Hello,

We supply robotics courses to schools and clubs. We need a four-wheel camera rover run by a Wi-Fi router, so that pupils can drive it from a web page and watch its video. We expect to sell 200 a year.

We provide the router and the webcam. The router is 148 x 113 x 30 mm and 250 g. It takes 5 V, 2 A through a 5.5 mm barrel jack, has its sockets and a 100 mm upright antenna at the rear, and sends driving commands over a 3.3 V serial line. The webcam is 70 x 31 x 18 mm and 30 g, plugs into the router's USB socket, and has a lug on its back, 8 mm wide and 2.75 mm proud. Schools already own chargers for three-cell 11.1 V lithium packs, and must be able to charge without taking the rover apart.

It runs indoors on dry hard floors and carpet. It has to turn round in a 450 mm aisle, reach 1 m/s, keep 25 mm clear under its belly for cables, and run for an hour at an average of 20 W. It carries 0.5 kg of experiments on top and 0.15 kg beside the camera. The camera should look 75° to each side, and from 20° down to 75° up.

Our cupboards have compartments 320 x 320 mm and 300 mm high. The rover must fit with the camera in any position, loose cable aside. Unladen it may weigh 2.5 kg. Driven into a wall, forwards or backwards, it must not climb it and fall on its back. One switch must cut every drive.

We are aiming at a works cost of €230 without router and webcam. A small sheet-cutting and light machining shop will make it. They cannot pay for moulds, and one person does the assembly.

Regards

The designer's answer:

## What the aisle and the load ask

Laden, the rover weighs 2.17 + 0.5 + 0.15 = 2.82 kg, or 6.9 N a wheel on average. The hardest drive case is turning on the spot on carpet, where the tyres scrub sideways; I take a friction of 1. The other cases are a push against a wall, and the 0.15 kg beside the camera at full reach.

## Turning in 450 mm

| Option | Result |
|---|---|
| Steered front axle | With a 127 mm wheelbase, 236 mm track and 30° of lock, the outer tyre sweeps a circle of about 1 m. Fails. |
| One motor a side, belted to both wheels | Turns on the spot, but each motor needs twice the torque, and belts and carried axles add assembly work. |
| A gearmotor at each wheel, sides run at different speeds | Turns on the spot with no linkage. Chosen. |

The tyres' outer corners lie 137 mm out and 118 mm ahead, so the rover turns inside a 362 mm circle.

## Where the router goes

The motors reach inward to 31 mm from the centre line, tags included, which leaves 62 mm between them. The 148 mm router cannot lie there. Nor does it fit between the front and rear motors, which are 102 mm apart. So there are three decks with two bays, each 40 mm high:

- **Lower bay:** motors, the 34 mm wide battery along the middle, and the power boards either side of it.
- **Upper bay:** the router on 3 mm pads. Its top is 7 mm below the top deck.
- **Top deck:** camera head, voltmeter, switch and payload.

The decks are 188 mm wide, 5 mm clear of each tyre.

## Driving the wheels without wheel bearings

Scrub needs 6.9 N × 63.5/134 × 0.0545 m = 0.178 N m a wheel. Rolling resistance at 5 % adds 0.019, so 0.197 N m in all. A 25 mm gearmotor of 34:1 stalls at 0.83 N m and 5.6 A, but four stalled motors would draw 22 A. Each H-bridge therefore limits its motor to 1.58 A, which gives 0.2 N m. With 3.1 A for the regulators the total is 9.4 A, which a plain 10 A rocker and fuse can carry.

Against a wall 0.2 N m is too much. Moments about the tyres still on the floor, with the unladen weight midway, give 21.3 N × 63.5 mm × 54.5 / (2 × 236) = 156 N mm, so about 0.16 N m a wheel starts a climb that can end on the rover's back. The controller therefore allows 0.2 N m only while the two sides run opposite ways. At all other times, forwards or backwards, it holds every motor to 0.12 N m, whatever the range sensor sees. The sensor only slows the rover ahead of a wall.

The gearbox's own bush carries the wheel. That saves four bearings and their housings, and puts the load on a 4 mm shaft. The wheel's own 1.1 N does not pass through the shaft, so in a scrubbing turn its flatted section sees (5.8 N × 28.5 mm + 6.1 N × 54.5 mm) / 5.1 mm³ ≈ 98 MPa. That is well below the yield of shaft steel, but it reverses at every turn of the wheel: fatigue at the flat's step has still to be worked out for the motor's own steel. A drop off a stair is another matter.

The motor bolts to an upright plate that fills the bay. Tabs locate it in both decks, and two screws from below pull it down, so a drive is built on the bench and dropped in.

## A head above the router

A standard servo reaches 26.7 mm below its ears, and only 7 mm is free over the router. The pan servo therefore stands on 25 mm standoffs, its foot just inside a deck window. A second servo lies on its side in a bent bracket. A U-shaped cradle straddles it, driven on the right and carried by a ball bearing on the left.

| Axis | Needs | Has |
|---|---|---|
| Wheel | 0.197 N m | 0.2 N m, set by the bridge |
| Tilt | 0.15 kg at 63 mm is 0.093; with webcam and cradle under 0.12 N m | 0.3 N m running |
| Pan | about 0.04 N m to reach 300°/s in 0.1 s | 0.3 N m running |

The pan servo's output bearing also takes this 0.12 N m as an overturning moment, and more if the payload sits far to one side.

The webcam sits on two 3 mm foam pads, one each side of its lug, which so clears the cradle by 0.25 mm. Two cable ties hold it.

## Sheet, bar and bought parts

A deck mould at an assumed €6,000 over two years' 400 rovers is €15 a deck, or €45 for three. That is a fifth of the budget, and the shop cannot fund it. Cut sheet needs no tool.

ABS 4 mm thick suits decks and plates alike: the plates are thick enough for an M3 screw in their edge, and the sheet insulates under the boards. The three decks weigh about 0.43 kg. In 4 mm aluminium they would weigh 1.1 kg and take the rover to 2.8 kg.

| Piece | Material | Process | What it asks of the shape |
|---|---|---|---|
| Decks, motor plates, pack stops | ABS, 4 mm | laser; top deck also milled | flat outlines, tabs and slots |
| Hubs | aluminium 6061-T6 | turned from hexagon bar | flats left as drawn |
| Sensor posts | aluminium 6061-T6 | sawn square bar, drilled, tapped | two holes |
| Servo bracket, U bracket | aluminium 5052-H32, 2 mm | laser, bent | 2 mm inside radius |
| Camera and router pads | foam | laser | adhesive both faces |
| Circuit boards | FR4 | etched, soldered | four M3 holes each |

Bought: gearmotors, 109 mm model-car wheels with 12 mm hexagons, servos, battery, standoffs, range sensor, voltmeter, switch and connectors.

## Power and leads

With a fifth of the charge kept back, the hour takes 20 Wh / (0.8 × 11.1 V) = 2.25 Ah, or 2.6 Ah with 15 % over for ageing. A 2.2 Ah pack falls short even when new, so the pack has 2.7 Ah and holds 11.1 × 2.7 = 30 Wh. It may be 130 mm long, 25 mm more than the smaller one, and takes the extra length toward the rear, between the motors.

The pack's plug lies loose in the front of the lower bay on slack leads. It is drawn out, parted and charged there, and the pack's live half is shrouded.

Two 5 V regulators keep a stalled servo from pulling down the router. The controller runs at 3.3 V and takes the serial line directly. Each voltage and use has its own kind of keyed connector. Leads between decks pass 20 mm openings. The tilt servo's lead and the webcam's cable hang in free loops so that the head can turn.

## Building and opening it

1. Fit stops, standoffs, boards and battery to the bottom deck.
2. Drop in the four drives, screw them from below, and plug the leads into the boards while the bay is open.
3. Close with the middle deck; fit sensor, link board and router.
4. Build the top deck and head on the bench, lower it over the antenna, and plug its leads from the open rear.
5. Screw on the wheels, then join the battery plug and push it into the front of the lower bay.

The top deck comes off without opening the lower bay. The main fuse pulls out through a window in the bottom deck.

## Check against the brief

| Target | Verdict |
|---|---|
| Turn in 450 mm | Room met, 362 mm. Torque on carpet, laden, to be tested: 0.197 of 0.2 N m. If it stalls, the bridges' limit, the fuse, the rocker and the rocker's 10 A connector have to go up. |
| 1 m/s | Met: about 1.3 m/s with the pack down to 9.9 V. |
| 25 mm under the belly | Met: 31.6 mm under the screw heads. |
| One hour at 20 W | Met by the sum, with a run still to be tested: 0.8 × 30 Wh / 20 W = 1.2 h from a new pack with a fifth of the charge kept back, and 1.0 h once it has lost 15 %. |
| 0.5 kg on top | Not shown for the top deck: the 13 mm strip ahead of the servo window, with two standoff holes in it, needs a sum for stress and creep under head and load. Wear of the gearbox bushes under the laden rover is to be tested. |
| 0.15 kg at the camera | Missed: there is no mount for the payload beyond four free M2 holes in the cradle's left arm. A sheet bracket on them must hold it beside the webcam, clear of the deck, the antenna and the webcam's cable at every pan and tilt. Still to be worked out are the room the experiments may take, which the brief doesn't give, and the way of the cable, which runs close beside that arm. Servo torque is met; the pan servo's bearing is to be tested. |
| Camera view | Met: 90° each side, 25° down to 90° up. |
| Compartment | Met: 274 wide, 236 long, 247 high at the worst tilt. |
| 2.5 kg | Met: 2.17 kg, estimated from the parts. |
| No climbing, forwards | To be tested against a wall: the controller holds the motors to 0.12 N m; climbing needs an estimated 0.16 unladen. The range sensor can't be relied on for this: with the tyres at the wall it is 18 mm from it, well inside its 100 mm minimum range. |
| No climbing, backwards | To be tested against a wall, at full speed, as nothing looks backward. The same 0.12 N m against 0.16 holds. Curves on carpet have to be tried at this limit too, and may have to become turns on the spot. |
| One switch | Met in the wiring: the rocker feeds every drive. Still open: it closes straight onto the capacitors, and welded contacts would cut nothing. The inrush must be checked against its rating, and limited if too high. |
| Charging, router, webcam | Met for chargers with a T plug that mates with the pack's, if they charge without a balance lead: the pack has none, as its own board balances the cells. Other plugs need an adapter lead, and chargers that insist on a balance lead need a pack that has one. The router's case has to be drilled for its serial lead. The buyer has yet to say which chargers the schools own, and to agree to the drilling. |
| Web page and video | Not shown: the serial and USB leads are drawn, but the web page and the controller's program aren't in the model. Before release, the page and video have to run on the buyer's router, and the program on the controller. |
| 200 a year, no moulds | No moulds: met, all our own pieces are cut, turned, bent or etched. The number isn't shown: one person's hours a rover have to be timed, and the circuit boards need an outside maker. |
| €230 | Not costed: parts, shop time and assembly are to be priced before release. Cut sheet, bought wheels and the missing wheel bearings serve it. |

Trade-offs I accept:

- The gearbox bushes are not made for stairs.
- An idle motor coasts, so the rover can roll on a slope.
- The head sags when the servos get no pulses.
- Only 1.8 mm of deck remains outside the standoff holes along the sides.

The model below still lacks the payload bracket. That holds up its release, as the payload beside the camera has no other mount.

design.py (build123d, millimetres) builds the pieces and their assembly, and ends with product, the parts list, where each made piece names the folder of its shop programs. Its other words: bodies: what moves as one, the first standing still; joins: how the copies of a body hold; joints: a tree, each at 0 in the pose drawn; holds_by: the pair that keeps a setting, or hand, or load; rolls: how it runs on the floor; cables: drawn only; order: each copy with the way it comes from, and how far; show: about six seconds of the product at work; along: threaded on before the wire is fixed; carries: the load of its use; yearly: how many are made in a year; spec: the ratings, loads, sizes and flows of such a product; drives: what moves each axis; tools: tool points with their payload. Part 1 of 2:

FILE: design.py
"""Four-wheel camera rover, run by a Wi-Fi router. Front is -y; the rover's left is +x."""
import math
from functools import cache

from build123d import *


# Chassis
DECK_W, DECK_L, DECK_T, DECK_R = 188, 207, 4, 11
TOP_L = 155
CLEARANCE = 34  # floor to bottom deck
BAY = 40  # clear height between two decks
Z_BOTTOM, Z_MIDDLE, Z_TOP = (CLEARANCE + k * (BAY + DECK_T) for k in range(3))
POST_INSET = 3.5
POST_X, POST_END_Y = DECK_W / 2 - POST_INSET, DECK_L / 2 - POST_INSET
POST_END_X, POST_INNER_Y, POST_OUTER_Y = 35, 39.5, 88.5
FRONT_POSTS = [(s * x, -y) for s in (-1, 1) for x, y in ((POST_X, POST_OUTER_Y), (POST_END_X, POST_END_Y))]
UPPER_POSTS = [(x, -y) for x, y in FRONT_POSTS] + [(s * POST_X, t * POST_INNER_Y) for s in (-1, 1) for t in (-1, 1)]
LOWER_POSTS = FRONT_POSTS + UPPER_POSTS
POST_AF, POST_THREAD, STUD_L = 5.5, 8, 16  # M3 hexagon standoffs
POST_SEAM = 10  # a deck standoff is a long one stacked on a short one, drawn as one
M2_HOLE, M2_5_HOLE, M3_HOLE, M4_HOLE = 2.4, 2.9, 3.2, 4.3
DECK_HOLE, CUT_PLAY = 3.4, 0.3  # M3 clearance, and the play of a fit, in laser-cut sheet
OPENING_D, OPENING_X, OPENING_Y, LEAD_OPENING_Y = 20, 49.5, 50, 31
OPENINGS = [(-OPENING_X, OPENING_Y), (0, LEAD_OPENING_Y), (OPENING_X, OPENING_Y)]  # in the middle deck
SPARE_HOLES = [(s * x, y) for s in (-1, 1) for x, y in ((33, 20.5), (33, -37), (POST_X, 0), (POST_X, 18.5))]

# Wheel drive
TYRE_R, WHEELBASE, TRACK = 54.5, 127, 236
PLATE_X, PLATE_W = 86, 40  # inner face and width of a motor plate
TAB_W, TAB_PITCH = 10, 28
TAB_PLAY, TAB_LEAD = 0.2, 1  # play of a tab in its slot, and its lead-in
T_NUT_AT, T_NUT_GRIP, T_SLOT_L = 4, 0.05, 9  # T slots: two screws from below draw each motor plate onto the bottom deck
MOTOR_D, GEARBOX_L, MOTOR_L, CAN_D, MOTOR_CAP = 25, 21, 52, 24.4, 3  # 25 mm spur gearmotor
MOTOR_BOSS_D, MOTOR_BOSS_H, MOTOR_PITCH, MOTOR_THREAD = 7, 2.5, 17, 6  # its standard face
SHAFT_D, SHAFT_PLAY, SHAFT_L, SHAFT_FLAT, SHAFT_INSIDE = 4, 0.03, 12.5, 1.5, 8
MOTOR_TAG_PITCH, MOTOR_TAG_L = 17, 3
HUB_GAP, HUB_AF, HUB_NECK_D, HUB_NECK_L = 1, 12, 10, 3  # running gap to the motor plate; 12 mm model-car hexagon
HUB_L = TRACK // 2 - PLATE_X - DECK_T - HUB_GAP
HUB_REAM, HUB_PILOT_D, HUB_PILOT, HUB_CORE_D, HUB_THREAD = 9.5, 3.8, 11, 3.3, 11
HUB_CHAMFER, HUB_MOUTH, SET_SCREW_AT, SET_SCREW_L = 1, 0.3, 5.5, 4
SET_SCREWS = {0: SHAFT_FLAT, 120: (SHAFT_D - SHAFT_PLAY) / 2}  # turn and radius of the tip: one on the shaft's flat, one on its round
RIM_W, RIM_FLANGE_D, RIM_FLANGE_T = 27, 55, 1.5
RIM_SEAT_D, RIM_WALL, BEAD_W, RIDGE_H, RIDGE_W = 49, 2, 3, 1.2, 1.5  # 1.9 inch bead seat
SPOKES, SPOKE_W, SPOKE_BACK, SPOKE_FACE, BOSS_FACE = 6, 4, 5.5, 9.2, 9
BOSS_D, BOSS_POCKET_D, BOSS_WEB, WINDOW_R, RIM_FILLET = 17.5, 13, 2.2, 1, 0.5
SOCKET_DEPTH, SOCKET_PLAY, DRAFT = 5, 0.2, 1
TREAD_ROWS, TREAD_DEPTH, TYRE_W = 28, 2.5, 38
LUG_ROOTS = (47.5, 44)  # short and long shoulder lugs alternate
SIPE_W, SIPE_DEPTH = 0.8, 0.8
# Half a row of tread, across and along; the other half is turned about the row's middle.
TREAD_BLOCKS = (
    ([(0.5, -1), (5, -5.5), (9, -4.5), (9, 2.8), (4.5, 2), (0.5, 3.6)], [(10.2, -4), (21, -3), (21, 4.2), (10.2, 3.2)]),
    ([(0.5, -3.2), (4.5, -6), (9, -4.2), (9, 2.4), (5, 0.8), (0.5, 2.8)], [(10.2, -3.6), (21, -2.8), (21, 3.8), (10.2, 2.8)]))
TREAD_SIPES = ((((13.5, -5), (13, 5)), ((3.4, -7), (6, 4))), (((14.2, -5), (14.7, 5)), ((5.2, -7), (4.4, 3))))
INSERT_OD, INSERT_T = 98, 20  # foam ring

# Standard-size hobby servo
SERVO_L, SERVO_W, SERVO_UP, SERVO_DOWN, SERVO_AX = 40.4, 20, 10, 26.7, 10.1
SERVO_EARS, SERVO_EAR_T, SERVO_HX, SERVO_HY, SERVO_HOLE = 54.5, 2.5, 49.5, 10, 4.4
SERVO_BOSS, SERVO_BOSS_H, SERVO_GEAR = 13, 1.6, 10
SPLINE_D, SPLINE_TEETH, SPLINE_H = 5.9, 25, 3.8
SERVO_MID = SERVO_L / 2 - SERVO_AX  # from the output to the middle of the case
SERVO_LEAD_Z = 4 - SERVO_DOWN
SERVO_HOLES = [(-SERVO_MID + s * SERVO_HX / 2, t * SERVO_HY / 2) for s in (-1, 1) for t in (-1, 1)]
SERVO_PLAY, SERVO_WASHER_T = 0.3, 0.5  # play on each side in a seat; M3 washers span the ears' holes
SPLINE_TOP = SERVO_UP + SERVO_BOSS_H + SPLINE_H
HORN_D, HORN_T, HORN_PCD, HORN_FACE = 22, 2, 16.5, SPLINE_TOP + 1.2
HORN_GRIP = SPLINE_H - 0.5  # how far the horn slides onto the spline
COLLAR_D, COLLAR_BORE, COLLAR_H = 7.9, 6, 1.5  # the horn's collar centres it in its bracket
CASE_SCREW_D, CASE_SCREW_L, CASE_NOTCH = 2, 8, 2.2  # in the notched corners of the servo's floor
CASE_SCREWS = [(-SERVO_MID + s * (SERVO_L / 2 - CASE_NOTCH), t * (SERVO_W / 2 - CASE_NOTCH)) for s in (-1, 1) for t in (-1, 1)]

# Head
PAN_Y, PAN_POSE, TILT_POSE = -28, -8, 11
PAN_POST = 25
SHEET_T, BEND_R = 2, 2
TILT_H = 14  # tilt axis above the servo bracket's underside
EAR_X, EAR_TAB_W, TAB_TOP = -11, 8, 10
IDLE_X, IDLE_L, IDLE_TOP = 21, 40, 8.5
TONGUE_W, TONGUE_L, CENTRE_HOLE = 16, 12.5, 8.1  # under the tilt servo
BASE_TAPER = (0, 10)  # where the bracket's floor narrows
U_W, U_REACH = 25, 42
BEARING_D, BEARING_W, BEARING_FLANGE_D, BEARING_FLANGE_T = 8, 4, 9.5, 0.9  # F693ZZ
BEARING_SEAT = BEARING_D - 0.01  # press fit
CLINCH_D, CLINCH_H, CLINCH_SHANK = 6.3, 1.5, (4.2, 0.9)  # M3 self-clinching nut in the idle plate
NUTS = {2: (4, 1.6), 2.5: (5, 2), 3: (5.5, 2.4)}  # ISO 4032
PIVOT_L = NUTS[3][1] + BEARING_W  # a nut locks the bearing on its screw, and leaves the left arm room while the horn goes onto its spline
U_RIGHT, U_LEFT = EAR_X - HORN_FACE, IDLE_X + PIVOT_L - BEARING_FLANGE_T - SHEET_T  # inner faces of the arms
PAD_L, PAD_W, PAD_T, PAD_XS = 16, 22, 3, (-17, 9)
LUG_X, LUG_SIZE = -7.5, (8, 5.5, 22)  # the lug of the webcam's clip lies between the two pads
CAMERA_X, CAMERA_FULL = 3.5, 3
CAMERA_ROWS = [(5, 70, 31), (9, 67, 29), (14, 59, 24.6), (18, 47, 18)]  # depth, width, height
CAMERA_W, CAMERA_H, CAMERA_D = *CAMERA_ROWS[0][1:], CAMERA_ROWS[-1][0]
CAMERA_FACE_T, CAMERA_WALL = 2.5, 1.5
BEZEL_X, BEZEL_L, BEZEL_W, LENS_X, LENS_D = -12.5, 32, 17.5, -19, 6
LAMP_X, LAMP_SIZE, LAMP_T = LENS_X - 7.6, (5.5, 1.3), 0.9
CAMERA_CABLE_X, CAMERA_CABLE_D, SERVO_LEAD_W = 25, 3, 3.6
TIE_XS, TIE_W, TIE_T, TIE_HEAD = (-6, 18), 3.6, 1.1, (6.2, 5.5, 4.6)

# Router
ROUTER_W, ROUTER_L, ROUTER_R, ROUTER_WALL, ROUTER_Y = 148, 113, 7, 2, -37
ROUTER_BASE, ROUTER_BAND, ROUTER_LID = 2, 17, 10
ROUTER_PAD_AT = [(s * 45, ROUTER_Y) for s in (-1, 1)]
ROUTER_PAD_L, ROUTER_PAD_W = 70, 22
BADGE, BADGE_T = (23, 24), 0.8  # raised in the middle of the lid
STRIP_L, STRIP_W, STRIP_Z = 124, 6.5, 8.5
LAMP_XS = [-35 + 9.7 * k for k in range(9)]
BUTTON_Y, BUTTON_W = -31, 9
PORT_Z, LAN_XS, USB_X, DC_X, SERIAL_X = 11, (-30, -13, 2, 17, 32), -47, -63, 63  # the rear face
ANTENNA_X, ANTENNA_Z, ANTENNA_OUT, ANTENNA_L, ANTENNA_D = 47.5, 13, 25, 99, (9, 7.4)
ANTENNA_LEAN = (-5.5, 6.5, 0)

# Top deck fittings
METER_AT, METER_L, METER_W, METER_H, METER_PITCH, PCB_T = (17.5, 87), 25, 12, 7.5, 24, 1.6
SWITCH_AT, SWITCH_L, SWITCH_W, SWITCH_RIM = (66, 89), 21, 15, 2
SWITCH_CUT, SWITCH_DEPTH, SWITCH_TAB, SWITCH_TABS, SWITCH_TILT = (19.2, 13), 12.5, (4.8, 7.5), (0, 7), 10  # KCD1 rocker
SWITCH_PANEL, SWITCH_REBATE, REBATE_R = 1.5, (17, 23), 3  # it snaps into 0.8 to 2.5 mm, so the deck is thinned from below
FLAG, FLAG_BARREL = (7.6, 3.6, 10), 11  # insulated flag receptacles on its tabs

# Range sensor
SENSOR_PITCH, SENSOR_SCREW_Y, SENSOR_DROP = 37, -87, 8
SENSOR_L, SENSOR_H, SENSOR_EAR_T = 29.5, 13, 1.5
SENSOR_POST_W, SENSOR_POST_L, SENSOR_POST_THREAD = 6, 12, 5.5

# Lower bay
BATTERY, BATTERY_Y = (34, 130, 24), 24.5  # 3S pack
STRAP_YS, STRAP_W, STRAP_T, STRAP_SLOT = (-15, 64), 16, 1.5, (3, 18)
STOP_W, STOP_H, STOP_TAB, STOP_GAP = 30, 10, 20, 0.5  # a stop at each end of the pack
STOP_YS = [BATTERY_Y + s * (BATTERY[1] / 2 + STOP_GAP + DECK_T / 2) for s in (-1, 1)]
PLUG_AT, PLUG_SIZE, PLUG_PITCH = (5, -73), (14, 13.5, 8), 6
BOARD_POST, BOARD_W, BOARD_INSET, BOARD_X = 10, 62, 4, 52
CONTROLLER_L, REGULATOR_L, REGULATOR_Y = 96, 40, 24
LINK_L, LINK_Y = 34, 74  # the link board, at the open rear of the upper bay, takes the plugs of router and top deck
FUSE_AT, FUSE_WINDOW = (-22, -15), (12, 26)  # the fuse hangs under the controller and is pulled through the bottom deck
RELIEF_W, RELIEF_T, RELIEF_HEAD = 2.5, 1, (5, 3.6, 4.7)  # ties that hold the head's cables to a standoff
# Keyed connectors, a kind for each voltage and use: poles, pitch, pin hole, socket (length, width, height, offset), top of the plug
CONNECTORS = {
    "XT30": (2, 5, 1.8, (10.2, 5.2, 8, 0), 14),  # battery
    "VH3": (2, 7.92, 1.7, (11.8, 8.5, 3.2, -0.5), 13),  # rocker
    "VH": (2, 3.96, 1.7, (7.9, 8.5, 3.2, -0.5), 13),  # 11.1 V to the regulators
    "KK": (2, 2.54, 1.19, (5.1, 5.8, 3.2, 0), 15),  # 5 V from the regulators
    "XH2": (2, 2.5, 1, (7.4, 5.8, 7, -0.5), 9.5),  # motors
    "XH": (3, 2.5, 0.95, (9.9, 5.8, 7, 0), 9.5),  # servos
    "XH9": (9, 2.5, 0.95, (24.9, 5.8, 7, -0.5), 9.5),  # controller to link board
    "PH2": (2, 2, 0.75, (5.9, 4.8, 6, 0), 8),  # voltmeter
    "PH3": (3, 2, 0.75, (7.9, 4.5, 6, -0.55), 8),  # range sensor
    "PH4": (4, 2, 0.75, (9.9, 4.5, 6, -0.55), 8)}  # serial line
SIDE_ENTRY = {"XH": 9.2, "PH2": 6.25}  # these lie on the board: from their pins to their mouth
# Kind, place and turn on the board
CONTROLLER_SOCKETS = {
    "battery": ("XT30", -24, -32, 90), "switch": ("VH3", -24, 2, 90),
    "router feed": ("VH", -24, 30, 90), "servo feed": ("VH", -24, 18, 90), "servo supply": ("KK", 25.5, -32, 90),
    "front left": ("XH2", -8, 41, 0), "rear left": ("XH2", 10, 41, 0), "front right": ("XH2", 8, -41, 180), "rear right": ("XH2", -10, -41, 180),
    "sensor": ("PH3", 25.5, -20, 90), "link": ("XH9", 25.5, 18, 90)}
REGULATOR_SOCKETS = {"in": ("VH", 24, 5.5, 90), "out": ("KK", 24, -5.5, 90)}
LINK_SOCKETS = {
    "controller": ("XH9", 0, -12, 0), "serial": ("PH4", 22, -3, 90),
    **{name: (kind, x, LINK_L / 2 - SIDE_ENTRY[kind], 180) for name, kind, x in (("pan", "XH", -15), ("tilt", "XH", 0), ("meter", "PH2", 15))}}

ON = (Align.CENTER, Align.CENTER, Align.MIN)
UNDER = (Align.CENTER, Align.CENTER, Align.MAX)
CUT = Mode.SUBTRACT
SLOPE = math.tan(math.radians(DRAFT))


def at(place, x, y, z):
    return (place * Pos(x, y, z)).position


def way(place, x, y, z):
    return at(place, x, y, z) - place.position


def board_holes(length):
    return [(s * (BOARD_W / 2 - BOARD_INSET), t * (length / 2 - BOARD_INSET)) for s in (-1, 1) for t in (-1, 1)]


def pin_xs(kind):
    poles, pitch = CONNECTORS[kind][:2]
    return [(k - (poles - 1) / 2) * pitch for k in range(poles)]


BOARDS = [(BOARD_X, 0, CONTROLLER_L), (-BOARD_X, REGULATOR_Y, REGULATOR_L), (-BOARD_X, -REGULATOR_Y, REGULATOR_L)]
BOARD_POSTS = [(x + u, y + v) for x, y, length in BOARDS for u, v in board_holes(length)]
LINK_POSTS = [(u, LINK_Y + v) for u, v in board_holes(LINK_L)]
SENSOR_SCREWS = [(s * SENSOR_PITCH / 2, SENSOR_SCREW_Y) for s in (-1, 1)]
PAN_POSTS = [(v, PAN_Y - u) for u, v in SERVO_HOLES]
METER_SCREWS = [(METER_AT[0], METER_AT[1] + s * METER_PITCH / 2) for s in (-1, 1)]
PLATES = [(s * (PLATE_X + DECK_T / 2), t * WHEELBASE / 2) for s in (-1, 1) for t in (-1, 1)]
PLATE_ENDS = [(x, y + u * TAB_PITCH / 2) for x, y in PLATES for u in (-1, 1)]  # a tab above each, a screw below
PLATE_FOOT = Z_BOTTOM + DECK_T - TYRE_R  # from the wheel's axis


# Chassis

def make_bottom_deck():
    with BuildPart() as deck:
        with BuildSketch():
            RectangleRounded(DECK_W, DECK_L, DECK_R)
            with Locations(*LOWER_POSTS, *SENSOR_SCREWS, *BOARD_POSTS, *PLATE_ENDS):
                Circle(DECK_HOLE / 2, mode=CUT)
            with Locations(*PLATES):
                Rectangle(DECK_T + TAB_PLAY, TAB_W + TAB_PLAY, mode=CUT)
            with Locations(*[(0, y) for y in STOP_YS]):
                Rectangle(STOP_TAB + TAB_PLAY, DECK_T + TAB_PLAY, mode=CUT)
            with Locations(*[(s * (BATTERY[0] + STRAP_SLOT[0]) / 2, y) for s in (-1, 1) for y in STRAP_YS]):
                RectangleRounded(*STRAP_SLOT, 0.8, mode=CUT)
            with Locations((BOARD_X + FUSE_AT[0], FUSE_AT[1])):
                RectangleRounded(*FUSE_WINDOW, 3, mode=CUT)
        extrude(amount=DECK_T)
    return deck.part


def make_middle_deck():
    with BuildPart() as deck:
        with BuildSketch():
            RectangleRounded(DECK_W, DECK_L, DECK_R)
            with Locations(*LOWER_POSTS, *SENSOR_SCREWS, *LINK_POSTS):
                Circle(DECK_HOLE / 2, mode=CUT)
            with Locations(*PLATE_ENDS):
                Rectangle(DECK_T + TAB_PLAY, TAB_W + TAB_PLAY, mode=CUT)
            with Locations(*OPENINGS):
                Circle(OPENING_D / 2, mode=CUT)
        extrude(amount=DECK_T)
    return deck.part


def make_top_deck():
    with BuildPart() as deck:
        with BuildSketch():
            with Locations((0, (DECK_L - TOP_L) / 2)):
                RectangleRounded(DECK_W, TOP_L, DECK_R)
            with Locations(*UPPER_POSTS, *PAN_POSTS, *SPARE_HOLES):
                Circle(DECK_HOLE / 2, mode=CUT)
            with Locations(*METER_SCREWS):
                Circle(M2_5_HOLE / 2, mode=CUT)
            with Locations(*OPENINGS):
                Circle(OPENING_D / 2, mode=CUT)
            with Locations((0, PAN_Y + SERVO_MID)):  # seat of a standard servo
                Rectangle(SERVO_W + 2 * SERVO_PLAY, SERVO_L + 2 * SERVO_PLAY, mode=CUT)
            with Locations(METER_AT):
                Rectangle(METER_L + 2 * CUT_PLAY, METER_W + 2 * CUT_PLAY, mode=CUT)
            with Locations(SWITCH_AT):  # standard window of a 21 x 15 rocker
                Rectangle(*SWITCH_CUT, rotation=90, mode=CUT)
        extrude(amount=DECK_T)
        with BuildSketch():
            with Locations(SWITCH_AT):
                RectangleRounded(*SWITCH_REBATE, REBATE_R)
        extrude(amount=DECK_T - SWITCH_PANEL, mode=CUT)
    return deck.part


def make_motor_plate():
    """About the wheel's axis; y is up. It fills the bay's height, so that both decks bear on its shoulders."""
    up, down, (nut_af, nut_h) = (Align.CENTER, Align.MIN), (Align.CENTER, Align.MAX), NUTS[3]
    with BuildPart() as plate:
        with BuildSketch() as outline:
            with Locations((0, PLATE_FOOT)):
                Rectangle(PLATE_W, BAY, align=up)
                Rectangle(TAB_W, DECK_T, align=down)
                with GridLocations(TAB_PITCH, 0, 2, 1):
                    Rectangle(TAB_W, BAY + DECK_T, align=up)
                    Rectangle(DECK_HOLE, T_SLOT_L, align=up, mode=CUT)
                    with Locations((0, T_NUT_AT)):
                        Rectangle(nut_af - T_NUT_GRIP, nut_h + TAB_PLAY, align=up, mode=CUT)
            rows = outline.vertices().group_by(Axis.Y)
            chamfer(rows[0] + rows[-1], TAB_LEAD)
            Circle((MOTOR_BOSS_D + CUT_PLAY) / 2, mode=CUT)
            with GridLocations(0, MOTOR_PITCH, 1, 2):
                Circle(DECK_HOLE / 2, mode=CUT)
        extrude(amount=DECK_T)
    return plate.part


def make_pack_stop():
    """Its shoulders on y = 0; y is up."""
    with BuildPart() as stop:
        with BuildSketch() as outline:
            Rectangle(STOP_W, STOP_H, align=(Align.CENTER, Align.MIN))
            Rectangle(STOP_TAB, DECK_T, align=(Align.CENTER, Align.MAX))
            fillet(outline.vertices().group_by(Axis.Y)[-1], 3)
            chamfer(outline.vertices().group_by(Axis.Y)[0], TAB_LEAD)
        extrude(amount=DECK_T)
    return stop.part


def make_standoff(length, seam=None):
    with BuildPart() as standoff:
        Cylinder(0.59 * POST_AF, length, align=ON)
        chamfer(standoff.edges().filter_by(GeomType.CIRCLE), 0.4)
        with BuildSketch():
            RegularPolygon(POST_AF / 2, 6, major_radius=False, rotation=30)
        extrude(amount=length, mode=Mode.INTERSECT)
        if seam:
            with BuildSketch(Plane.XZ):
                Polygon((POST_AF / 2 - 0.1, seam), (POST_AF / 2 + 0.5, seam - 0.6), (POST_AF / 2 + 0.5, seam + 0.6), align=None)
            revolve(axis=Axis.Z, mode=CUT)
        with Locations((0, 0, length)):
            Cylinder(1.5, POST_THREAD, align=UNDER, mode=CUT)
        Cylinder(1.5, POST_THREAD, align=ON, mode=CUT)
    return standoff.part


# Wheel: z is the axle, pointing outward from the middle of the tyre

def set_screw_place(turn, radius):
    """On a set screw's axis, z pointing out of the hub."""
    return Rot(0, 0, turn) * Pos(0, radius, SET_SCREW_AT - HUB_L) * Rot(-90, 0, 0)


def make_hub():
    r, neck, corner = SHAFT_D / 2, HUB_NECK_D / 2, HUB_AF / math.sqrt(3)
    point = (HUB_PILOT_D - HUB_CORE_D) / 2 / math.tan(math.radians(59))
    with BuildPart() as hub:
        with BuildSketch():
            RegularPolygon(HUB_AF / 2, 6, major_radius=False)
        extrude(amount=-HUB_L)
        with BuildSketch(Plane.XZ):
            Polygon((r + HUB_MOUTH, 0), (r, -HUB_MOUTH), (r, -HUB_THREAD), (HUB_CORE_D / 2, -HUB_THREAD),
                    (HUB_CORE_D / 2, HUB_PILOT + point - HUB_L), (HUB_PILOT_D / 2, HUB_PILOT - HUB_L), (HUB_PILOT_D / 2, HUB_REAM - HUB_L),
                    (r, HUB_REAM - HUB_L), (r, HUB_MOUTH - HUB_L), (r + HUB_MOUTH, -HUB_L), (neck - HUB_MOUTH, -HUB_L), (neck, HUB_MOUTH - HUB_L),
                    (neck, HUB_NECK_L - HUB_L), (corner + 1, HUB_NECK_L - HUB_L), (corner + 1, -HUB_CHAMFER - 1), (corner - HUB_CHAMFER, 0), align=None)
        revolve(axis=Axis.Z, mode=Mode.INTERSECT)
        with Locations(*[set_screw_place(turn, 0) for turn in SET_SCREWS]):
            Cylinder(1.5, HUB_AF, align=ON, mode=CUT)  # M3 for the set screws
    return hub.part


def rim_bore(z):
    """Inside radius of the barrel, which opens both ways from the spokes' back."""
    return RIM_SEAT_D / 2 - RIM_WALL + abs(z - SPOKE_BACK) * SLOPE


def make_rim():
    seat, flange, half, boss, pocket = RIM_SEAT_D / 2, RIM_FLANGE_D / 2, RIM_W / 2, BOSS_D / 2, BOSS_POCKET_D / 2
    bead, ledge = half - RIM_FLANGE_T, RIM_FILLET + 0.1
    ridge = bead - BEAD_W
    side = [(seat, ridge - RIDGE_W - 0.6), (seat + RIDGE_H, ridge - RIDGE_W), (seat + RIDGE_H, ridge - 0.4), (seat, ridge),
            (seat, bead), (flange, bead + 0.1), (flange, half), (rim_bore(half), half)]
    with BuildPart() as rim:
        with BuildSketch(Plane.XZ) as section:  # boss, dished web, and the barrel with a flange and a ridge for each bead
            Polygon((M4_HOLE / 2, -SOCKET_DEPTH), (boss - (SPOKE_BACK + SOCKET_DEPTH) * SLOPE, -SOCKET_DEPTH), (boss, SPOKE_BACK), (rim_bore(SPOKE_BACK), SPOKE_BACK),
                    (rim_bore(-half), -half), *[(r, -z) for r, z in reversed(side[:-1])], *side, (rim_bore(SPOKE_FACE), SPOKE_FACE), (boss, BOSS_FACE),
                    (pocket + (BOSS_FACE - BOSS_WEB) * SLOPE, BOSS_FACE), (pocket, BOSS_WEB), (M4_HOLE / 2, BOSS_WEB), align=None)
            fillet(section.vertices().filter_by(lambda v: M4_HOLE < v.X < flange - 1 or abs(v.Y) > half - 0.1), RIM_FILLET)
        revolve(axis=Axis.Z)
        with BuildSketch(Plane.XY.offset(SPOKE_BACK)) as windows:
            Circle(rim_bore(SPOKE_BACK) - ledge)
            Circle(boss + ledge, mode=CUT)
            with PolarLocations(0, SPOKES, start_angle=90):
                Rectangle(seat, SPOKE_W, align=(Align.MIN, Align.CENTER), mode=CUT)
            fillet(windows.vertices(), WINDOW_R)
        extrude(amount=half - SPOKE_BACK, taper=-DRAFT, mode=CUT)
        with BuildSketch():  # socket for a 12 mm model-car hexagon
            RegularPolygon((HUB_AF + SOCKET_PLAY) / 2, 6, major_radius=False)
        extrude(amount=-SOCKET_DEPTH, taper=-DRAFT * 0.6, mode=CUT)
    return rim.part


def tyre_ring():
    """What the tread blocks are cut from: between the middle of the carcass and the running surface."""
    top, side = TYRE_R, TYRE_W / 2
    with BuildPart() as ring:
        with BuildSketch(Plane((0, 0, 0), (0, -1, 0), (-1, 0, 0))):
            with BuildLine():
                ThreePointArc((top - 1.4, 3.5 - side), (top, 0), (top - 1.4, side - 3.5))
                for s in (-1, 1):
                    ThreePointArc((top - 1.4, s * (side - 3.5)), (top - 2.4, s * (side - 1.5)), (top - 4.5, s * (side - 0.6)))
                    Polyline((top - 4.5, s * (side - 0.6)), (43, s * side), (43, s * 16.5), (47.5, s * 16.2), (49.8, s * 13.5), (51, 0))
            make_face()
        revolve(axis=Axis.Z, revolution_arc=180)
    return ring.part


def tread_row(k):
    """The four blocks of one row, on +x."""
    with BuildPart() as row:
        for turn in (0, 180):
            for block in TREAD_BLOCKS[k]:
                with BuildSketch(Plane((LUG_ROOTS[k], 0, 0), (0, 0, 1), (1, 0, 0))):
                    Polygon(*block, align=None, rotation=turn)
                extrude(amount=TYRE_R + 1 - LUG_ROOTS[k], dir=(1, 0, 0))
        add(tyre_ring(), mode=Mode.INTERSECT)
        for (u0, v0), (u1, v1) in TREAD_SIPES[k]:
            with BuildPart(mode=CUT):
                with BuildSketch(Plane((TYRE_R - 2 * TREAD_DEPTH, 0, 0), (0, 0, 1), (1, 0, 0))):
                    for turn in (0, 180):
                        Polygon((u0, v0), (u0 + SIPE_W, v0), (u1 + SIPE_W, v1), (u1, v1), align=None, rotation=turn)
                extrude(amount=3 * TREAD_DEPTH, dir=(1, 0, 0))
                Cylinder(TYRE_R - SIPE_DEPTH - 1.4 * (2 * u0 / (TYRE_W - 7)) ** 2, TYRE_W, rotation=(0, 0, 180), mode=CUT)
    return row.part


@cache
def make_tyre():
    seat, flange, crown = RIM_SEAT_D / 2, RIM_FLANGE_D / 2 + 0.2, TYRE_R - TREAD_DEPTH
    bead = RIM_W / 2 - RIM_FLANGE_T
    rows = [tread_row(0), tread_row(1)]
    with BuildPart() as tyre:
        with BuildSketch(Plane.XZ):  # carcass, 2 thick
            with BuildLine():
                ThreePointArc((crown - 3, -13), (crown - 2, 0), (crown - 3, 13))
                for s in (-1, 1):
                    Polyline((crown, 0), (crown - 0.4, s * 9.6), (crown - 1.2, s * 14.8), (crown - 3.6, s * 17.4), (43, s * 17.5))  # floor of the grooves
                    ThreePointArc((43, s * 17.5), (35, s * 16), (flange, s * 13))
                    Polyline((flange, s * 13), (flange, s * bead), (seat, s * bead), (seat, s * (bead - BEAD_W)), (seat + 2, s * (bead - BEAD_W)), (flange + 1, s * 11.2))
                    ThreePointArc((flange + 1, s * 11.2), (37.4, s * 14.5), (crown - 5.3, s * 15.6))
                    ThreePointArc((crown - 5.3, s * 15.6), (crown - 3.7, s * 14.7), (crown - 3, s * 13))
            make_face()
        revolve(axis=Axis.Z)
        add([block.rotate(Axis.Z, 360 / TREAD_ROWS * k, transform=True) for k in range(TREAD_ROWS) for block in rows[k % 2].solids()])
    return tyre.part


def make_tyre_insert():
    with BuildPart() as insert:
        with BuildSketch():
            Circle(INSERT_OD / 2)
            Circle(RIM_SEAT_D / 2 + RIDGE_H, mode=CUT)
        extrude(amount=INSERT_T)
    return insert.part


def make_gearbox():
    """Its face on z = 0, the shaft toward +z."""
    with BuildPart() as gearbox:
        Cylinder(MOTOR_D / 2, GEARBOX_L, align=UNDER)
        Cylinder(MOTOR_BOSS_D / 2, MOTOR_BOSS_H, align=ON)
        chamfer(gearbox.edges().filter_by(GeomType.CIRCLE).group_by(Axis.Z)[-1], 0.3)
        with Locations((0, 0, -SHAFT_INSIDE)):
            Cylinder(SHAFT_D / 2 + 0.02, SHAFT_INSIDE + MOTOR_BOSS_H, align=ON, mode=CUT)
        with GridLocations(0, MOTOR_PITCH, 1, 2):
            Cylinder(1.5, MOTOR_THREAD, align=UNDER, mode=CUT)
    return gearbox.part


def make_motor_can():
    with BuildPart() as can:
        with Locations((0, 0, -GEARBOX_L)):
            Cylinder(CAN_D / 2, MOTOR_L - GEARBOX_L - MOTOR_CAP, align=UNDER)
        chamfer(can.edges().group_by(Axis.Z)[-1], 0.8)
    return can.part


def make_motor_cap():
    with BuildPart() as cap:
        with Locations((0, 0, -MOTOR_L)):
            Cylinder(CAN_D / 2, MOTOR_CAP, align=ON)
            Cylinder(3.2, 1.5, align=UNDER)
            with GridLocations(MOTOR_TAG_PITCH, 0, 2, 1):
                Box(0.5, 2.4, MOTOR_TAG_L, align=UNDER)
    return cap.part


def make_motor_shaft():
    with BuildPart() as shaft:
        with Locations((0, 0, -SHAFT_INSIDE)):
            Cylinder((SHAFT_D - SHAFT_PLAY) / 2, SHAFT_INSIDE + SHAFT_L, align=ON)
        chamfer(shaft.edges().group_by(Axis.Z)[-1], 0.3)
        with Locations((0, SHAFT_FLAT + 1, MOTOR_BOSS_H + 1)):
            Box(SHAFT_D, 2, SHAFT_L, align=ON, mode=CUT)
    return shaft.part


# Servo: the ears' underside on z = 0, the output on z, the long end toward -x

def make_servo_case():
    with BuildPart() as case:
        with Locations((-SERVO_MID, 0, -SERVO_DOWN)):
            Box(SERVO_L, SERVO_W, SERVO_UP + SERVO_DOWN, align=ON)
        fillet(case.edges().filter_by(Axis.Z), 1)
        for z in (-2, 6 - SERVO_DOWN):  # seams between lid, middle and floor
            with BuildSketch(Plane.XY.offset(z)):
                with Locations((-SERVO_MID, 0)):
                    Rectangle(SERVO_L + 1, SERVO_W + 1)
                    RectangleRounded(SERVO_L - 0.5, SERVO_W - 0.5, 0.75, mode=CUT)
            extrude(amount=0.25, mode=CUT)
        with BuildSketch():
            with Locations((-SERVO_MID, 0)):
                RectangleRounded(SERVO_EARS, SERVO_W - 1.4, 1.6)
            with Locations(*SERVO_HOLES):
                Circle(SERVO_HOLE / 2, mode=CUT)
        extrude(amount=SERVO_EAR_T)
        with Locations((0, 0, SERVO_UP)):
            Cylinder(SERVO_BOSS / 2, SERVO_BOSS_H, align=ON)
            with Locations((-0.6 * SERVO_BOSS, 0)):
                Cylinder(SERVO_GEAR / 2, SERVO_BOSS_H, align=ON)
        with Locations((0, 0, SERVO_UP + SERVO_BOSS_H)):
            Cylinder(SPLINE_D / 2 + 0.05, 6, align=UNDER, mode=CUT)
        with Locations((SERVO_AX, 0, SERVO_LEAD_Z)):
            Box(2, 4.2, 2)  # grommet of the lead
        with BuildSketch(Plane.XY.offset(-SERVO_DOWN)):
            with Locations((-SERVO_MID, 0)):
                with GridLocations(SERVO_L, SERVO_W, 2, 2):
                    RectangleRounded(4 * CASE_NOTCH, 4 * CASE_NOTCH, CASE_NOTCH)
        extrude(amount=CASE_NOTCH, mode=CUT)
        with Locations(*[(u, v, CASE_NOTCH - SERVO_DOWN) for u, v in CASE_SCREWS]):
            Cylinder(CASE_SCREW_D / 2, CASE_SCREW_L + 1, align=ON, mode=CUT)
    return case.part


def make_servo_output():
    with BuildPart() as output:
        with Locations((0, 0, SPLINE_TOP)):
            Cylinder(SPLINE_D / 2, SPLINE_H + 6, align=UNDER)
            with PolarLocations(SPLINE_D / 2, SPLINE_TEETH):
                Box(0.5, 0.3, SPLINE_H - 0.4, align=UNDER, mode=CUT)
            Cylinder(1.5, 6, align=UNDER, mode=CUT)
    return output.part


def make_servo_horn():
    with BuildPart() as horn:
        with Locations((0, 0, HORN_FACE)):
            Cylinder(HORN_D / 2, HORN_T, align=UNDER)
            Cylinder(SPLINE_D / 2 + 1.3, HORN_FACE - SPLINE_TOP + HORN_GRIP, align=UNDER)
            Cylinder(COLLAR_D / 2, COLLAR_H, align=ON)
            chamfer(horn.edges().group_by(Axis.Z)[-1], 0.3)
            Cylinder(COLLAR_BORE / 2, COLLAR_H, align=ON, mode=CUT)
            Hole(M3_HOLE / 2)
            with PolarLocations(HORN_PCD / 2, 4):
                Hole(M2_HOLE / 2)
        with Locations((0, 0, SPLINE_TOP)):
            Cylinder(SPLINE_D / 2, SPLINE_H, align=UNDER, mode=CUT)
            with PolarLocations(SPLINE_D / 2, SPLINE_TEETH):
                Box(0.4, 0.26, HORN_GRIP, align=UNDER)
    return horn.part


# Head

BEND_OUT = BEND_R + SHEET_T
EAR_TAB_YS = [SERVO_MID + s * (SERVO_L / 2 + SERVO_PLAY + EAR_TAB_W / 2) for s in (-1, 1)]


def bend(plane, centre, quarter, width):
    """A right-angle bend about centre, in the quarter of the plane that the two signs name."""
    with BuildPart() as corner:
        with BuildSketch(plane):
            with Locations(centre):
                Circle(BEND_OUT)
                Circle(BEND_R, mode=CUT)
                Rectangle(2 * BEND_OUT, 2 * BEND_OUT, align=[Align.MIN if s > 0 else Align.MAX for s in quarter], mode=Mode.INTERSECT)
        extrude(amount=width / 2, both=True)
    return corner.part


def horn_pattern(centre=CENTRE_HOLE):
    """Holes for a round servo horn: its collar and four M2 screws."""
    with BuildSketch() as holes:
        Circle(centre / 2)
        with PolarLocations(HORN_PCD / 2, 4):
            Circle(M2_HOLE / 2)
    return holes.sketch


def bracket_floor():
    near, far, wide = EAR_X + BEND_OUT, IDLE_X - BEND_OUT, SERVO_L / 2 + SERVO_PLAY + EAR_TAB_W
    side = [(near + 1, wide - EAR_TAB_W), (near, wide - EAR_TAB_W), (near, wide), (BASE_TAPER[0], wide), (BASE_TAPER[1], IDLE_L / 2), (far, IDLE_L / 2)]
    with BuildSketch() as floor:
        Polygon(*[(x, SERVO_MID - y) for x, y in side], *[(x, SERVO_MID + y) for x, y in reversed(side)], align=None)
        RectangleRounded(2 * TONGUE_L, TONGUE_W, 5)
        add(horn_pattern(), mode=CUT)
    return floor.sketch


def ear_tab(y):
    """Seen along x, from the end of its bend up."""
    with BuildSketch() as tab:
        with Locations((y, BEND_OUT)):
            Rectangle(EAR_TAB_W, TILT_H + TAB_TOP - BEND_OUT, align=(Align.CENTER, Align.MIN))
        fillet(tab.vertices().group_by(Axis.Y)[-1], 3)
        with Locations(*[(-u, TILT_H + v) for u, v in SERVO_HOLES]):
            Circle(M3_HOLE / 2, mode=CUT)
    return tab.sketch


def idle_plate():
    with BuildSketch() as plate:
        with Locations((SERVO_MID, BEND_OUT)):
            Rectangle(IDLE_L, TILT_H + IDLE_TOP - BEND_OUT, align=(Align.CENTER, Align.MIN))
        fillet(plate.vertices().group_by(Axis.Y)[-1], 2)
        with Locations((0, TILT_H)):
            Circle(CLINCH_SHANK[0] / 2, mode=CUT)
        with Locations((2 * SERVO_MID, TILT_H)):  # a spare pivot hole, for a servo the other way round
            Circle(M3_HOLE / 2, mode=CUT)
    return plate.sketch


def make_servo_bracket():
    """On the pan horn's face, about the pan axis."""
    with BuildPart() as bracket:
        extrude(bracket_floor(), SHEET_T, dir=(0, 0, 1))
        for y in EAR_TAB_YS:
            add(bend(Plane.XZ.offset(-y), (EAR_X + BEND_OUT, BEND_OUT), (-1, -1), EAR_TAB_W))
            extrude(Plane.YZ.offset(EAR_X) * ear_tab(y), SHEET_T, dir=(1, 0, 0))
        add(bend(Plane.XZ.offset(-SERVO_MID), (IDLE_X - BEND_OUT, BEND_OUT), (1, -1), IDLE_L))
        extrude(Plane.YZ.offset(IDLE_X) * idle_plate(), SHEET_T, dir=(-1, 0, 0))
    return bracket.part


def u_arm(seat=BEARING_SEAT):
    with BuildSketch() as arm:
        Rectangle(U_REACH - BEND_OUT, U_W, align=(Align.MAX, Align.CENTER))
        Circle(U_W / 2)
        add(horn_pattern(seat), mode=CUT)  # the centre hole also seats the 3 x 8 x 4 flanged bearing
    return arm.sketch


def make_u_bracket():
    """About the tilt axis, the web toward -y."""
    with BuildPart() as bracket:
        with BuildSketch():
            with Locations((U_RIGHT + BEND_R, -U_REACH)):
                Rectangle(U_LEFT - U_RIGHT - 2 * BEND_R, SHEET_T, align=Align.MIN)
        extrude(amount=U_W / 2, both=True)
        for x, s in ((U_RIGHT, -1), (U_LEFT, 1)):
            add(bend(Plane.XY, (x - s * BEND_R, BEND_OUT - U_REACH), (s, -1), U_W))
            extrude(Plane.YZ.offset(x) * u_arm(), SHEET_T, dir=(s, 0, 0))
    return bracket.part


def make_bearing_inner():
    with BuildPart() as ring:
        Cylinder(2.4, BEARING_W, align=ON)
        Hole(1.5)
    return ring.part


def make_bearing_outer():
    with BuildPart() as ring:
        Cylinder(BEARING_D / 2, BEARING_W, align=ON)
        chamfer(ring.edges().group_by(Axis.Z)[-1], 0.2)
        Cylinder(BEARING_FLANGE_D / 2, BEARING_FLANGE_T, align=ON)
        Hole(2.45)
        with Locations((0, 0, 0), (0, 0, BEARING_W)):
            Cylinder(3.4, 0.6, mode=CUT)  # the shields lie below the rings' faces
    return ring.part


def make_pad(length, width):
    with BuildPart() as pad:
        with BuildSketch():
            RectangleRounded(length, width, 1)
        extrude(amount=PAD_T)
    return pad.part


def make_camera_pad():
    return make_pad(PAD_L, PAD_W)


def make_router_pad():
    return make_pad(ROUTER_PAD_W, ROUTER_PAD_L)


# Webcam: its face on y = 0, looking toward -y

def camera_outline(depth, width, height):
    turns = [2 * math.pi * k / 24 for k in range(24)]
    full = lambda c: math.copysign(abs(c) ** (2 / CAMERA_FULL), c)
    with BuildSketch(Plane.XZ.offset(-depth)) as outline:
        with BuildLine():
            Spline(*[(width / 2 * full(round(math.cos(t), 9)), height / 2 * full(round(math.sin(t), 9))) for t in turns], periodic=True)
        make_face()
    return outline.sketch


def make_camera_face():
    with BuildPart() as face:
        loft([camera_outline(d, CAMERA_W - 2 * e, CAMERA_H - 2 * e) for d, e in ((0, 1.3), (0.4, 0.5), (1.2, 0.1), (CAMERA_FACE_T, 0))])
        with BuildSketch(Plane.XZ):
            with Locations((BEZEL_X, 0)):
                SlotOverall(BEZEL_L, BEZEL_W)
        extrude(amount=CAMERA_FACE_T + 1, both=True, mode=CUT)
    return face.part


def make_camera_shell():
    with BuildPart() as shell:
        loft([camera_outline(CAMERA_FACE_T, CAMERA_W, CAMERA_H), *[camera_outline(*row) for row in CAMERA_ROWS]])
        loft([camera_outline(d - CAMERA_WALL, w - 2.5 * CAMERA_WALL, h - 2.5 * CAMERA_WALL) for d, w, h in [(CAMERA_FACE_T, CAMERA_W, CAMERA_H), *CAMERA_ROWS]], mode=CUT)
        with Locations(Location((CAMERA_CABLE_X, CAMERA_D - 3.5, 0), (-90, 0, 0))):
            Cone(3, 2.2, 5, align=ON)  # the cable's sleeve
        with BuildSketch(Plane.YZ.offset(LUG_X)):
            with Locations((CAMERA_D, 0)):
                RectangleRounded(*LUG_SIZE[1:], 2)
        extrude(amount=LUG_SIZE[0] / 2, both=True)
    return shell.part


def make_camera_bezel():
    with BuildPart() as bezel:
        with BuildSketch(Plane.XZ.offset(-0.3)):
            with Locations((BEZEL_X, 0)):
                SlotOverall(BEZEL_L, BEZEL_W)
        extrude(amount=0.3 - CAMERA_FACE_T)
        with Locations(Location((LENS_X, 0.3, 0), (-90, 0, 0))):
            Cylinder(6.5, 7.7, align=ON)
            for k in range(4):  # stepped hood
                Cylinder(5.8 - 0.7 * k, 0.55 * (k + 1), align=ON, mode=CUT)
            Cylinder(LENS_D / 2, 7.7, align=ON, mode=CUT)
        with BuildSketch(Plane.XZ):
            with Locations((BEZEL_X + 9.5, 0)):
                with GridLocations(1.7, 1.7, 3, 3):
                    Circle(0.4)  # microphone
        extrude(amount=-1.2, mode=CUT)
        add(make_camera_lamp(), mode=CUT)
    return bezel.part


def make_camera_lamp():
    with BuildPart() as lamp:
        with BuildSketch(Plane.XZ.offset(-0.3)):
            with Locations((LAMP_X, 0)):
                SlotOverall(*LAMP_SIZE, rotation=90)
        extrude(amount=-LAMP_T)
    return lamp.part


def make_camera_lens():
    with BuildPart() as lens:
        with Locations(Location((LENS_X, 2.2, 0), (-90, 0, 0))):
            Cylinder(LENS_D / 2, 5.8, align=ON)
        fillet(lens.edges().sort_by(Axis.Y)[0], 1.5)
    return lens.part


def make_camera_board():
    with BuildPart() as board:
        with BuildSketch(Plane.XZ.offset(-8)):
            RectangleRounded(56, 19, 5)
        extrude(amount=-1)
    return board.part


def make_camera_tie():
    """Drawn round webcam, pad and web, in the U bracket's coordinates."""
    front, back, high = -U_REACH - PAD_T - CAMERA_D, SHEET_T - U_REACH, CAMERA_H / 2 - 0.1
    side = [(front, high - 1), (front + 1, high), (front + 7, high), (-U_REACH, U_W / 2), (back, U_W / 2)]
    with BuildPart() as tie:
        with BuildSketch(Plane.YZ):
            bundle = Polygon(*[(y, -z) for y, z in side], *reversed(side), align=None)
            offset(amount=TIE_T)
            add(bundle, mode=CUT)
        extrude(amount=TIE_W / 2, both=True)
        with BuildPart() as head:
            with Locations((0, back + TIE_T / 2, U_W / 2 + 0.3)):
                Box(*TIE_HEAD, align=ON)
            fillet(head.edges().filter_by(Axis.Z), 1)
        with Locations((0, back + TIE_T / 2, U_W / 2 + 0.3 + TIE_HEAD[2])):
            Box(TIE_W, TIE_T, 2)  # the tail, cut off
    return tie.part


def make_relief_tie(bundle):
    """Drawn round a standoff and the cable that lies on its flat, toward -x."""
    corner = POST_AF / math.sqrt(3)
    with BuildPart() as tie:
        with BuildSketch():
            held = Polygon((POST_AF / 2, -corner / 2), (POST_AF / 2, corner / 2), (0, corner), (-POST_AF / 2 - bundle, bundle / 2),
                           (-POST_AF / 2 - bundle, -bundle / 2), (0, -corner), align=None)
            offset(amount=RELIEF_T)
            add(held, mode=CUT)
        extrude(amount=RELIEF_W / 2, both=True)
        with Locations((0, corner + RELIEF_T / 2, 0)):
            Box(*RELIEF_HEAD, align=(Align.CENTER, Align.MIN, Align.CENTER))
    return tie.part


# Router: about the middle of its underside, lamps toward -y

ROUTER_REAR = ROUTER_L / 2
ROUTER_BOARD_Z = ROUTER_BASE + 1
LAN_SIZE, USB_SIZE, DC_SIZE = (15, 16, 13), (14, 14, 13), (9, 14, 13)
USB_SHELL, USB_GRIP, DC_BARREL, DC_GRIP = (12, 4.5, 9), (16, 8, 26), (5.5, 9.5), (9, 24)  # USB type A and 5.5 mm barrel plugs
CONTACT_GRIP = 0.04  # the sockets' springs close on their plugs
PORTS = [*[(x, LAN_SIZE) for x in LAN_XS], (USB_X, USB_SIZE), (DC_X, DC_SIZE)]


def router_outline(inset, z):
    with BuildSketch(Plane.XY.offset(z)) as outline:
        RectangleRounded(ROUTER_W - 2 * inset, ROUTER_L - 2 * inset, ROUTER_R - inset)
    return outline.sketch


def make_router_base():
    with BuildPart() as base:
        extrude(router_outline(1.5, 0), ROUTER_BASE)
        with Locations((0, 0, ROUTER_BASE)):
            with GridLocations(120, 70, 2, 2):
                Cylinder(3, ROUTER_BOARD_Z - ROUTER_BASE, align=ON)
    return base.part


def make_router_band():
    with BuildPart() as band:
        extrude(router_outline(0, ROUTER_BASE), ROUTER_BAND)
        chamfer(band.edges().group_by(Axis.Z)[-1], 0.6)
        extrude(router_outline(ROUTER_WALL + 0.5, ROUTER_BASE), ROUTER_BAND, mode=CUT)
        with Locations((0, -ROUTER_REAR, STRIP_Z)):
            add(router_strip(), mode=CUT)
        with Locations(*[(s * ROUTER_W / 2, BUTTON_Y + 10 + 4.5 * k, ROUTER_BASE + ROUTER_BAND / 2) for s in (-1, 1) for k in range(15)]):
            Box(3 * ROUTER_WALL, 1.6, 10, mode=CUT)  # vents
        with Locations((ROUTER_W / 2, BUTTON_Y, STRIP_Z + 1)):
            Box(3 * ROUTER_WALL, BUTTON_W, BUTTON_W, mode=CUT)
        for x, size in PORTS:
            with Locations((x, ROUTER_REAR, ROUTER_BOARD_Z + PCB_T)):
                Box(*size, align=ON, mode=CUT)
        with Locations(Location((SERIAL_X, ROUTER_REAR - 3, PORT_Z), (-90, 0, 0))):
            Cylinder(2, 4, align=ON, mode=CUT)  # drilled for the serial lead
    return band.part


def router_strip():
    with BuildPart() as strip:
        with BuildSketch(Plane.XZ):
            SlotOverall(STRIP_L, STRIP_W)
        extrude(amount=-1.5)
    return strip.part


def make_router_strip():
    with BuildPart() as strip:
        with Locations((0, -ROUTER_REAR, STRIP_Z)):
            add(router_strip())
        with Locations(*[Location((x, -ROUTER_REAR, STRIP_Z), (-90, 0, 0)) for x in LAMP_XS]):
            Cylinder(1.2, 1.5, align=ON, mode=CUT)  # lamp windows
    return strip.part


def make_router_lid():
    low = ROUTER_BASE + ROUTER_BAND
    with BuildPart() as lid:
        with BuildSketch(Plane.XY.offset(low)):
            RectangleRounded(ROUTER_W - 4, ROUTER_L - 2, 4)
        extrude(amount=ROUTER_LID, taper=6)
        fillet(lid.edges().group_by(Axis.Z)[-1], 1.5)
        with BuildSketch(Plane.XY.offset(low + ROUTER_LID)):
            RectangleRounded(*BADGE, 2)
        extrude(amount=BADGE_T, taper=30)
        extrude(router_outline(5, low), ROUTER_LID - ROUTER_WALL, mode=CUT)
    return lid.part


def make_router_button():
    with BuildPart() as button:
        with Locations((ROUTER_W / 2 - 1, BUTTON_Y, STRIP_Z + 1)):
            Box(3, BUTTON_W, BUTTON_W)
        chamfer(button.edges().group_by(Axis.X)[-1], 0.4)
    return button.part


def make_router_board():
    with BuildPart() as board:
        extrude(router_outline(3, ROUTER_BOARD_Z), PCB_T)
        with Locations((0, 0, ROUTER_BOARD_Z + PCB_T)):  # processor, memory, radio can and serial header
            for x, y, size in ((0, -5, (23, 23, 2.5)), (-35, -10, (10, 22, 1.2)), (40, -5, (30, 26, 4)), (SERIAL_X, 36, (10, 2.5, 8.5))):
                with Locations((x, y)):
                    Box(*size, align=ON)
    return board.part

def make_router_sockets():
    with BuildPart() as sockets:
        for x, size in PORTS:
            with Locations((x, ROUTER_REAR - size[1] / 2, ROUTER_BOARD_Z + PCB_T)):
                Box(*size, align=ON)
        with Locations(((DC_X + LAN_XS[-1]) / 2, ROUTER_REAR - 13, ROUTER_BOARD_Z + PCB_T)):
            Box(LAN_XS[-1] - DC_X, 2, 12, align=ON)  # their common shield
        with BuildSketch(Plane.XZ.offset(-ROUTER_REAR)):
            with Locations(*[(x, PORT_Z + 1) for x in LAN_XS]):  # RJ45
                Rectangle(11.8, 7)
                with Locations((0, -4.5)):
                    Rectangle(4.2, 3)
            with Locations((USB_X, PORT_Z)):
                Rectangle(USB_SHELL[0], USB_SHELL[1] - CONTACT_GRIP)
            with Locations((DC_X, PORT_Z)):
                Circle((DC_BARREL[0] - CONTACT_GRIP) / 2)
        extrude(amount=10, mode=CUT)
    return sockets.part


def make_antenna():
    knuckle = (ANTENNA_X, ROUTER_REAR + ANTENNA_OUT, ANTENNA_Z)
    root, tip = ANTENNA_D[0] / 2, ANTENNA_D[1] / 2
    with BuildPart() as antenna:
        with Locations(Location(knuckle, ANTENNA_LEAN)):
            Cone(root, tip, ANTENNA_L - tip + 0.3, align=ON)
        fillet(antenna.edges().filter_by(GeomType.CIRCLE).sort_by(Axis.Z)[-1], tip - 0.4)
        with Locations(Location(knuckle, (90, 0, 0))):
            Sphere(root + 0.8)  # the friction swivel, drawn as set
            Cylinder(root + 0.3, ANTENNA_OUT, align=ON)  # reverse SMA coupling
    return antenna.part


def make_usb_plug():
    """The grip's front on z = 0, the cable toward +z."""
    with BuildPart() as plug:
        Box(USB_GRIP[0], USB_GRIP[1], USB_GRIP[2] - 7, align=ON)
        fillet(plug.edges().filter_by(Axis.Z), 2.4)
        Box(*USB_SHELL, align=UNDER)
        with Locations((0, 0, USB_GRIP[2])):
            Cone(3.2, 2.2, 7, align=UNDER)
    return plug.part


def make_dc_plug():
    with BuildPart() as plug:
        Cylinder(DC_GRIP[0] / 2, DC_GRIP[1] - 8, align=ON)
        Cylinder(DC_BARREL[0] / 2, DC_BARREL[1], align=UNDER)
        chamfer(plug.edges().group_by(Axis.Z)[0], 0.4)
        with Locations((0, 0, DC_GRIP[1])):
            Cone(3.5, 2.4, 8, align=UNDER)
    return plug.part


# Fittings

def make_meter_board():
    """Its top on z = 0, against the deck's underside."""
    with BuildPart() as board:
        with BuildSketch():
            Rectangle(METER_L + 1, METER_W + 3)
            SlotOverall(METER_PITCH + 7, 7, rotation=90)
            with GridLocations(0, METER_PITCH, 1, 2):
                Circle(M2_5_HOLE / 2, mode=CUT)
        extrude(amount=-PCB_T)
    return board.part


def meter_digits():
    with BuildSketch(Plane.XY.offset(METER_H)) as digits:
        with GridLocations(7.8, 0, 3, 1):
            with GridLocations(0, 4, 1, 3):
                Rectangle(3.2, 0.9)
            with GridLocations(4.4, 4, 2, 2):
                Rectangle(0.9, 3.2)
    return digits.sketch


def make_meter_display():
    with BuildPart() as display:
        Box(METER_L, METER_W, METER_H - 0.6, align=ON)
    return display.part


def make_meter_face():
    with BuildPart() as face:
        with Locations((0, 0, METER_H)):
            Box(METER_L, METER_W, 0.6, align=UNDER)
        extrude(meter_digits(), -0.3, mode=CUT)
    return face.part


def make_switch_housing():
    """The rim's underside on z = 0; the rocker tips about y."""
    end = SWITCH_CUT[0] / 2 - 0.2
    with BuildPart() as housing:
        Box(SWITCH_L, SWITCH_W, SWITCH_RIM, align=ON)
        fillet(housing.edges().filter_by(Axis.Z), 1)
        chamfer(housing.faces().sort_by(Axis.Z)[-1].edges(), 0.5)
        Box(SWITCH_CUT[0] - 0.3, SWITCH_CUT[1] - 0.3, SWITCH_DEPTH, align=UNDER)
        with BuildSketch(Plane.XZ):  # snap wedges
            Polygon((end, -0.8), (end, -0.65 * SWITCH_DEPTH), (end + 0.75, -2.9), align=None)
            mirror(about=Plane.YZ)
        extrude(amount=0.22 * SWITCH_CUT[1], both=True)
        with Locations((0, 0, -4.6)):  # well for the rocker
            Box(SWITCH_CUT[0] - 2.3, SWITCH_CUT[1] - 1.7, SWITCH_L, align=ON, mode=CUT)
        with Locations(Location((0, 0, SWITCH_RIM / 2), (90, 0, 0))):
            Cylinder(0.65, SWITCH_CUT[1] - 0.8, mode=CUT)
        with Locations(*[(x, 0, -SWITCH_DEPTH) for x in SWITCH_TABS]):
            Box(0.8, *SWITCH_TAB, align=UNDER)
    return housing.part


def make_switch_rocker():
    r, top = SWITCH_CUT[0] / 2 - 1.3, SWITCH_RIM / 2 + 0.3
    rise = r * math.tan(math.radians(SWITCH_TILT))
    with BuildPart() as level:
        with BuildSketch(Plane.XZ):
            Circle(r)
            Polygon((0, top), (-r, top + rise), (-r, -2), (r, -2), (r, top + rise), align=None, mode=Mode.INTERSECT)
        extrude(amount=SWITCH_CUT[1] / 2 - 1, both=True)
        Cylinder(0.6, SWITCH_CUT[1] - 0.9, rotation=(90, 0, 0))
    with BuildPart() as rocker:
        with Locations(Location((0, 0, SWITCH_RIM / 2), (0, -SWITCH_TILT, 0))):
            add(level.part)
    return rocker.part


def make_receptacle():
    """The tip of its tab on z = 0; the wire leaves toward -x."""
    grip = SWITCH_TAB[1] - 1
    with BuildPart() as receptacle:
        with Locations((0, 0, grip)):
            Box(*FLAG, align=UNDER)
        with Locations(Location((0, 0, grip - FLAG[2] + FLAG[1] / 2), (0, -90, 0))):
            Box(FLAG[1], FLAG[1], FLAG_BARREL, align=ON)
        Box(SWITCH_TAB[0], 0.8 - CONTACT_GRIP, grip, align=ON, mode=CUT)
    return receptacle.part


def make_sensor_post():
    """Hangs under the deck; tapped M3 from above and across."""
    with BuildPart() as post:
        Box(SENSOR_POST_W, SENSOR_POST_W, SENSOR_POST_L, align=UNDER)
        Hole(1.5, SENSOR_POST_THREAD)
        Hole(1.25, SENSOR_DROP)
        with Locations(Location((0, 0, -SENSOR_DROP), (90, 0, 0))):
            Hole(1.5)
    return post.part


def make_sensor():
    """The ears' front on z = 0, looking toward +z."""
    with BuildPart() as sensor:
        with BuildSketch():
            SlotOverall(SENSOR_PITCH + 7.5, 7.5)
            with GridLocations(SENSOR_PITCH, 0, 2, 1):
                Circle(M3_HOLE / 2, mode=CUT)
        extrude(amount=-SENSOR_EAR_T)
        Box(SENSOR_L, SENSOR_H, 7)
        Box(SENSOR_L - 5, 8.4, 9, align=ON)
        with Locations((-8, 0, 9)):
            Cylinder(3, 1, align=UNDER, mode=CUT)  # emitter
        with Locations((4.5, 0, 9)):
            Box(12, 6, 1, align=UNDER, mode=CUT)  # detector
        with Locations((0, 0, -3.5)):
            Box(10, 5, 6, align=UNDER)  # its keyed plug
    return sensor.part


def make_battery():
    with BuildPart() as battery:
        Box(*BATTERY, align=ON)
        fillet(battery.edges(), 2)
    return battery.part


def make_strap():
    with BuildPart() as strap:
        with BuildSketch(Plane.XZ):
            with Locations((0, -DECK_T)):
                bundle = Rectangle(BATTERY[0], BATTERY[2] + DECK_T, align=(Align.CENTER, Align.MIN))
            offset(amount=STRAP_T)
            add(bundle, mode=CUT)
        extrude(amount=STRAP_W / 2, both=True)
    return strap.part


def make_battery_plug(side):
    """One half of a T plug. Side -1 is the pack's: live, so its contacts are shrouded. Side +1 is the rover's, and has the blades."""
    with BuildPart() as half:
        with Locations((side * PLUG_SIZE[0] / 2, 0, 0)):
            Box(*PLUG_SIZE, align=ON)
        fillet(half.edges().filter_by(Axis.X), 1)
        for y, blade in ((-PLUG_PITCH / 2, (4, 1.5)), (PLUG_PITCH / 2, (1.5, 4))):
            with Locations((-4, y, PLUG_SIZE[2] / 2)):
                Box(8, *blade, mode=Mode.ADD if side > 0 else CUT)
    return half.part


def make_board(length, sockets):
    with BuildPart() as board:
        with BuildSketch():
            RectangleRounded(BOARD_W, length, 2)
            with Locations(*board_holes(length)):
                Circle(M3_HOLE / 2, mode=CUT)
            for kind, x, y, turn in sockets.values():
                with Locations(Location((x, y), turn)):
                    with Locations(*[(u, 0) for u in pin_xs(kind)]):
                        Circle(CONNECTORS[kind][2] / 2, mode=CUT)
        extrude(amount=PCB_T)
    return board.part


def make_controller_board():
    return make_board(CONTROLLER_L, CONTROLLER_SOCKETS)


def make_regulator_board():
    return make_board(REGULATOR_L, REGULATOR_SOCKETS)
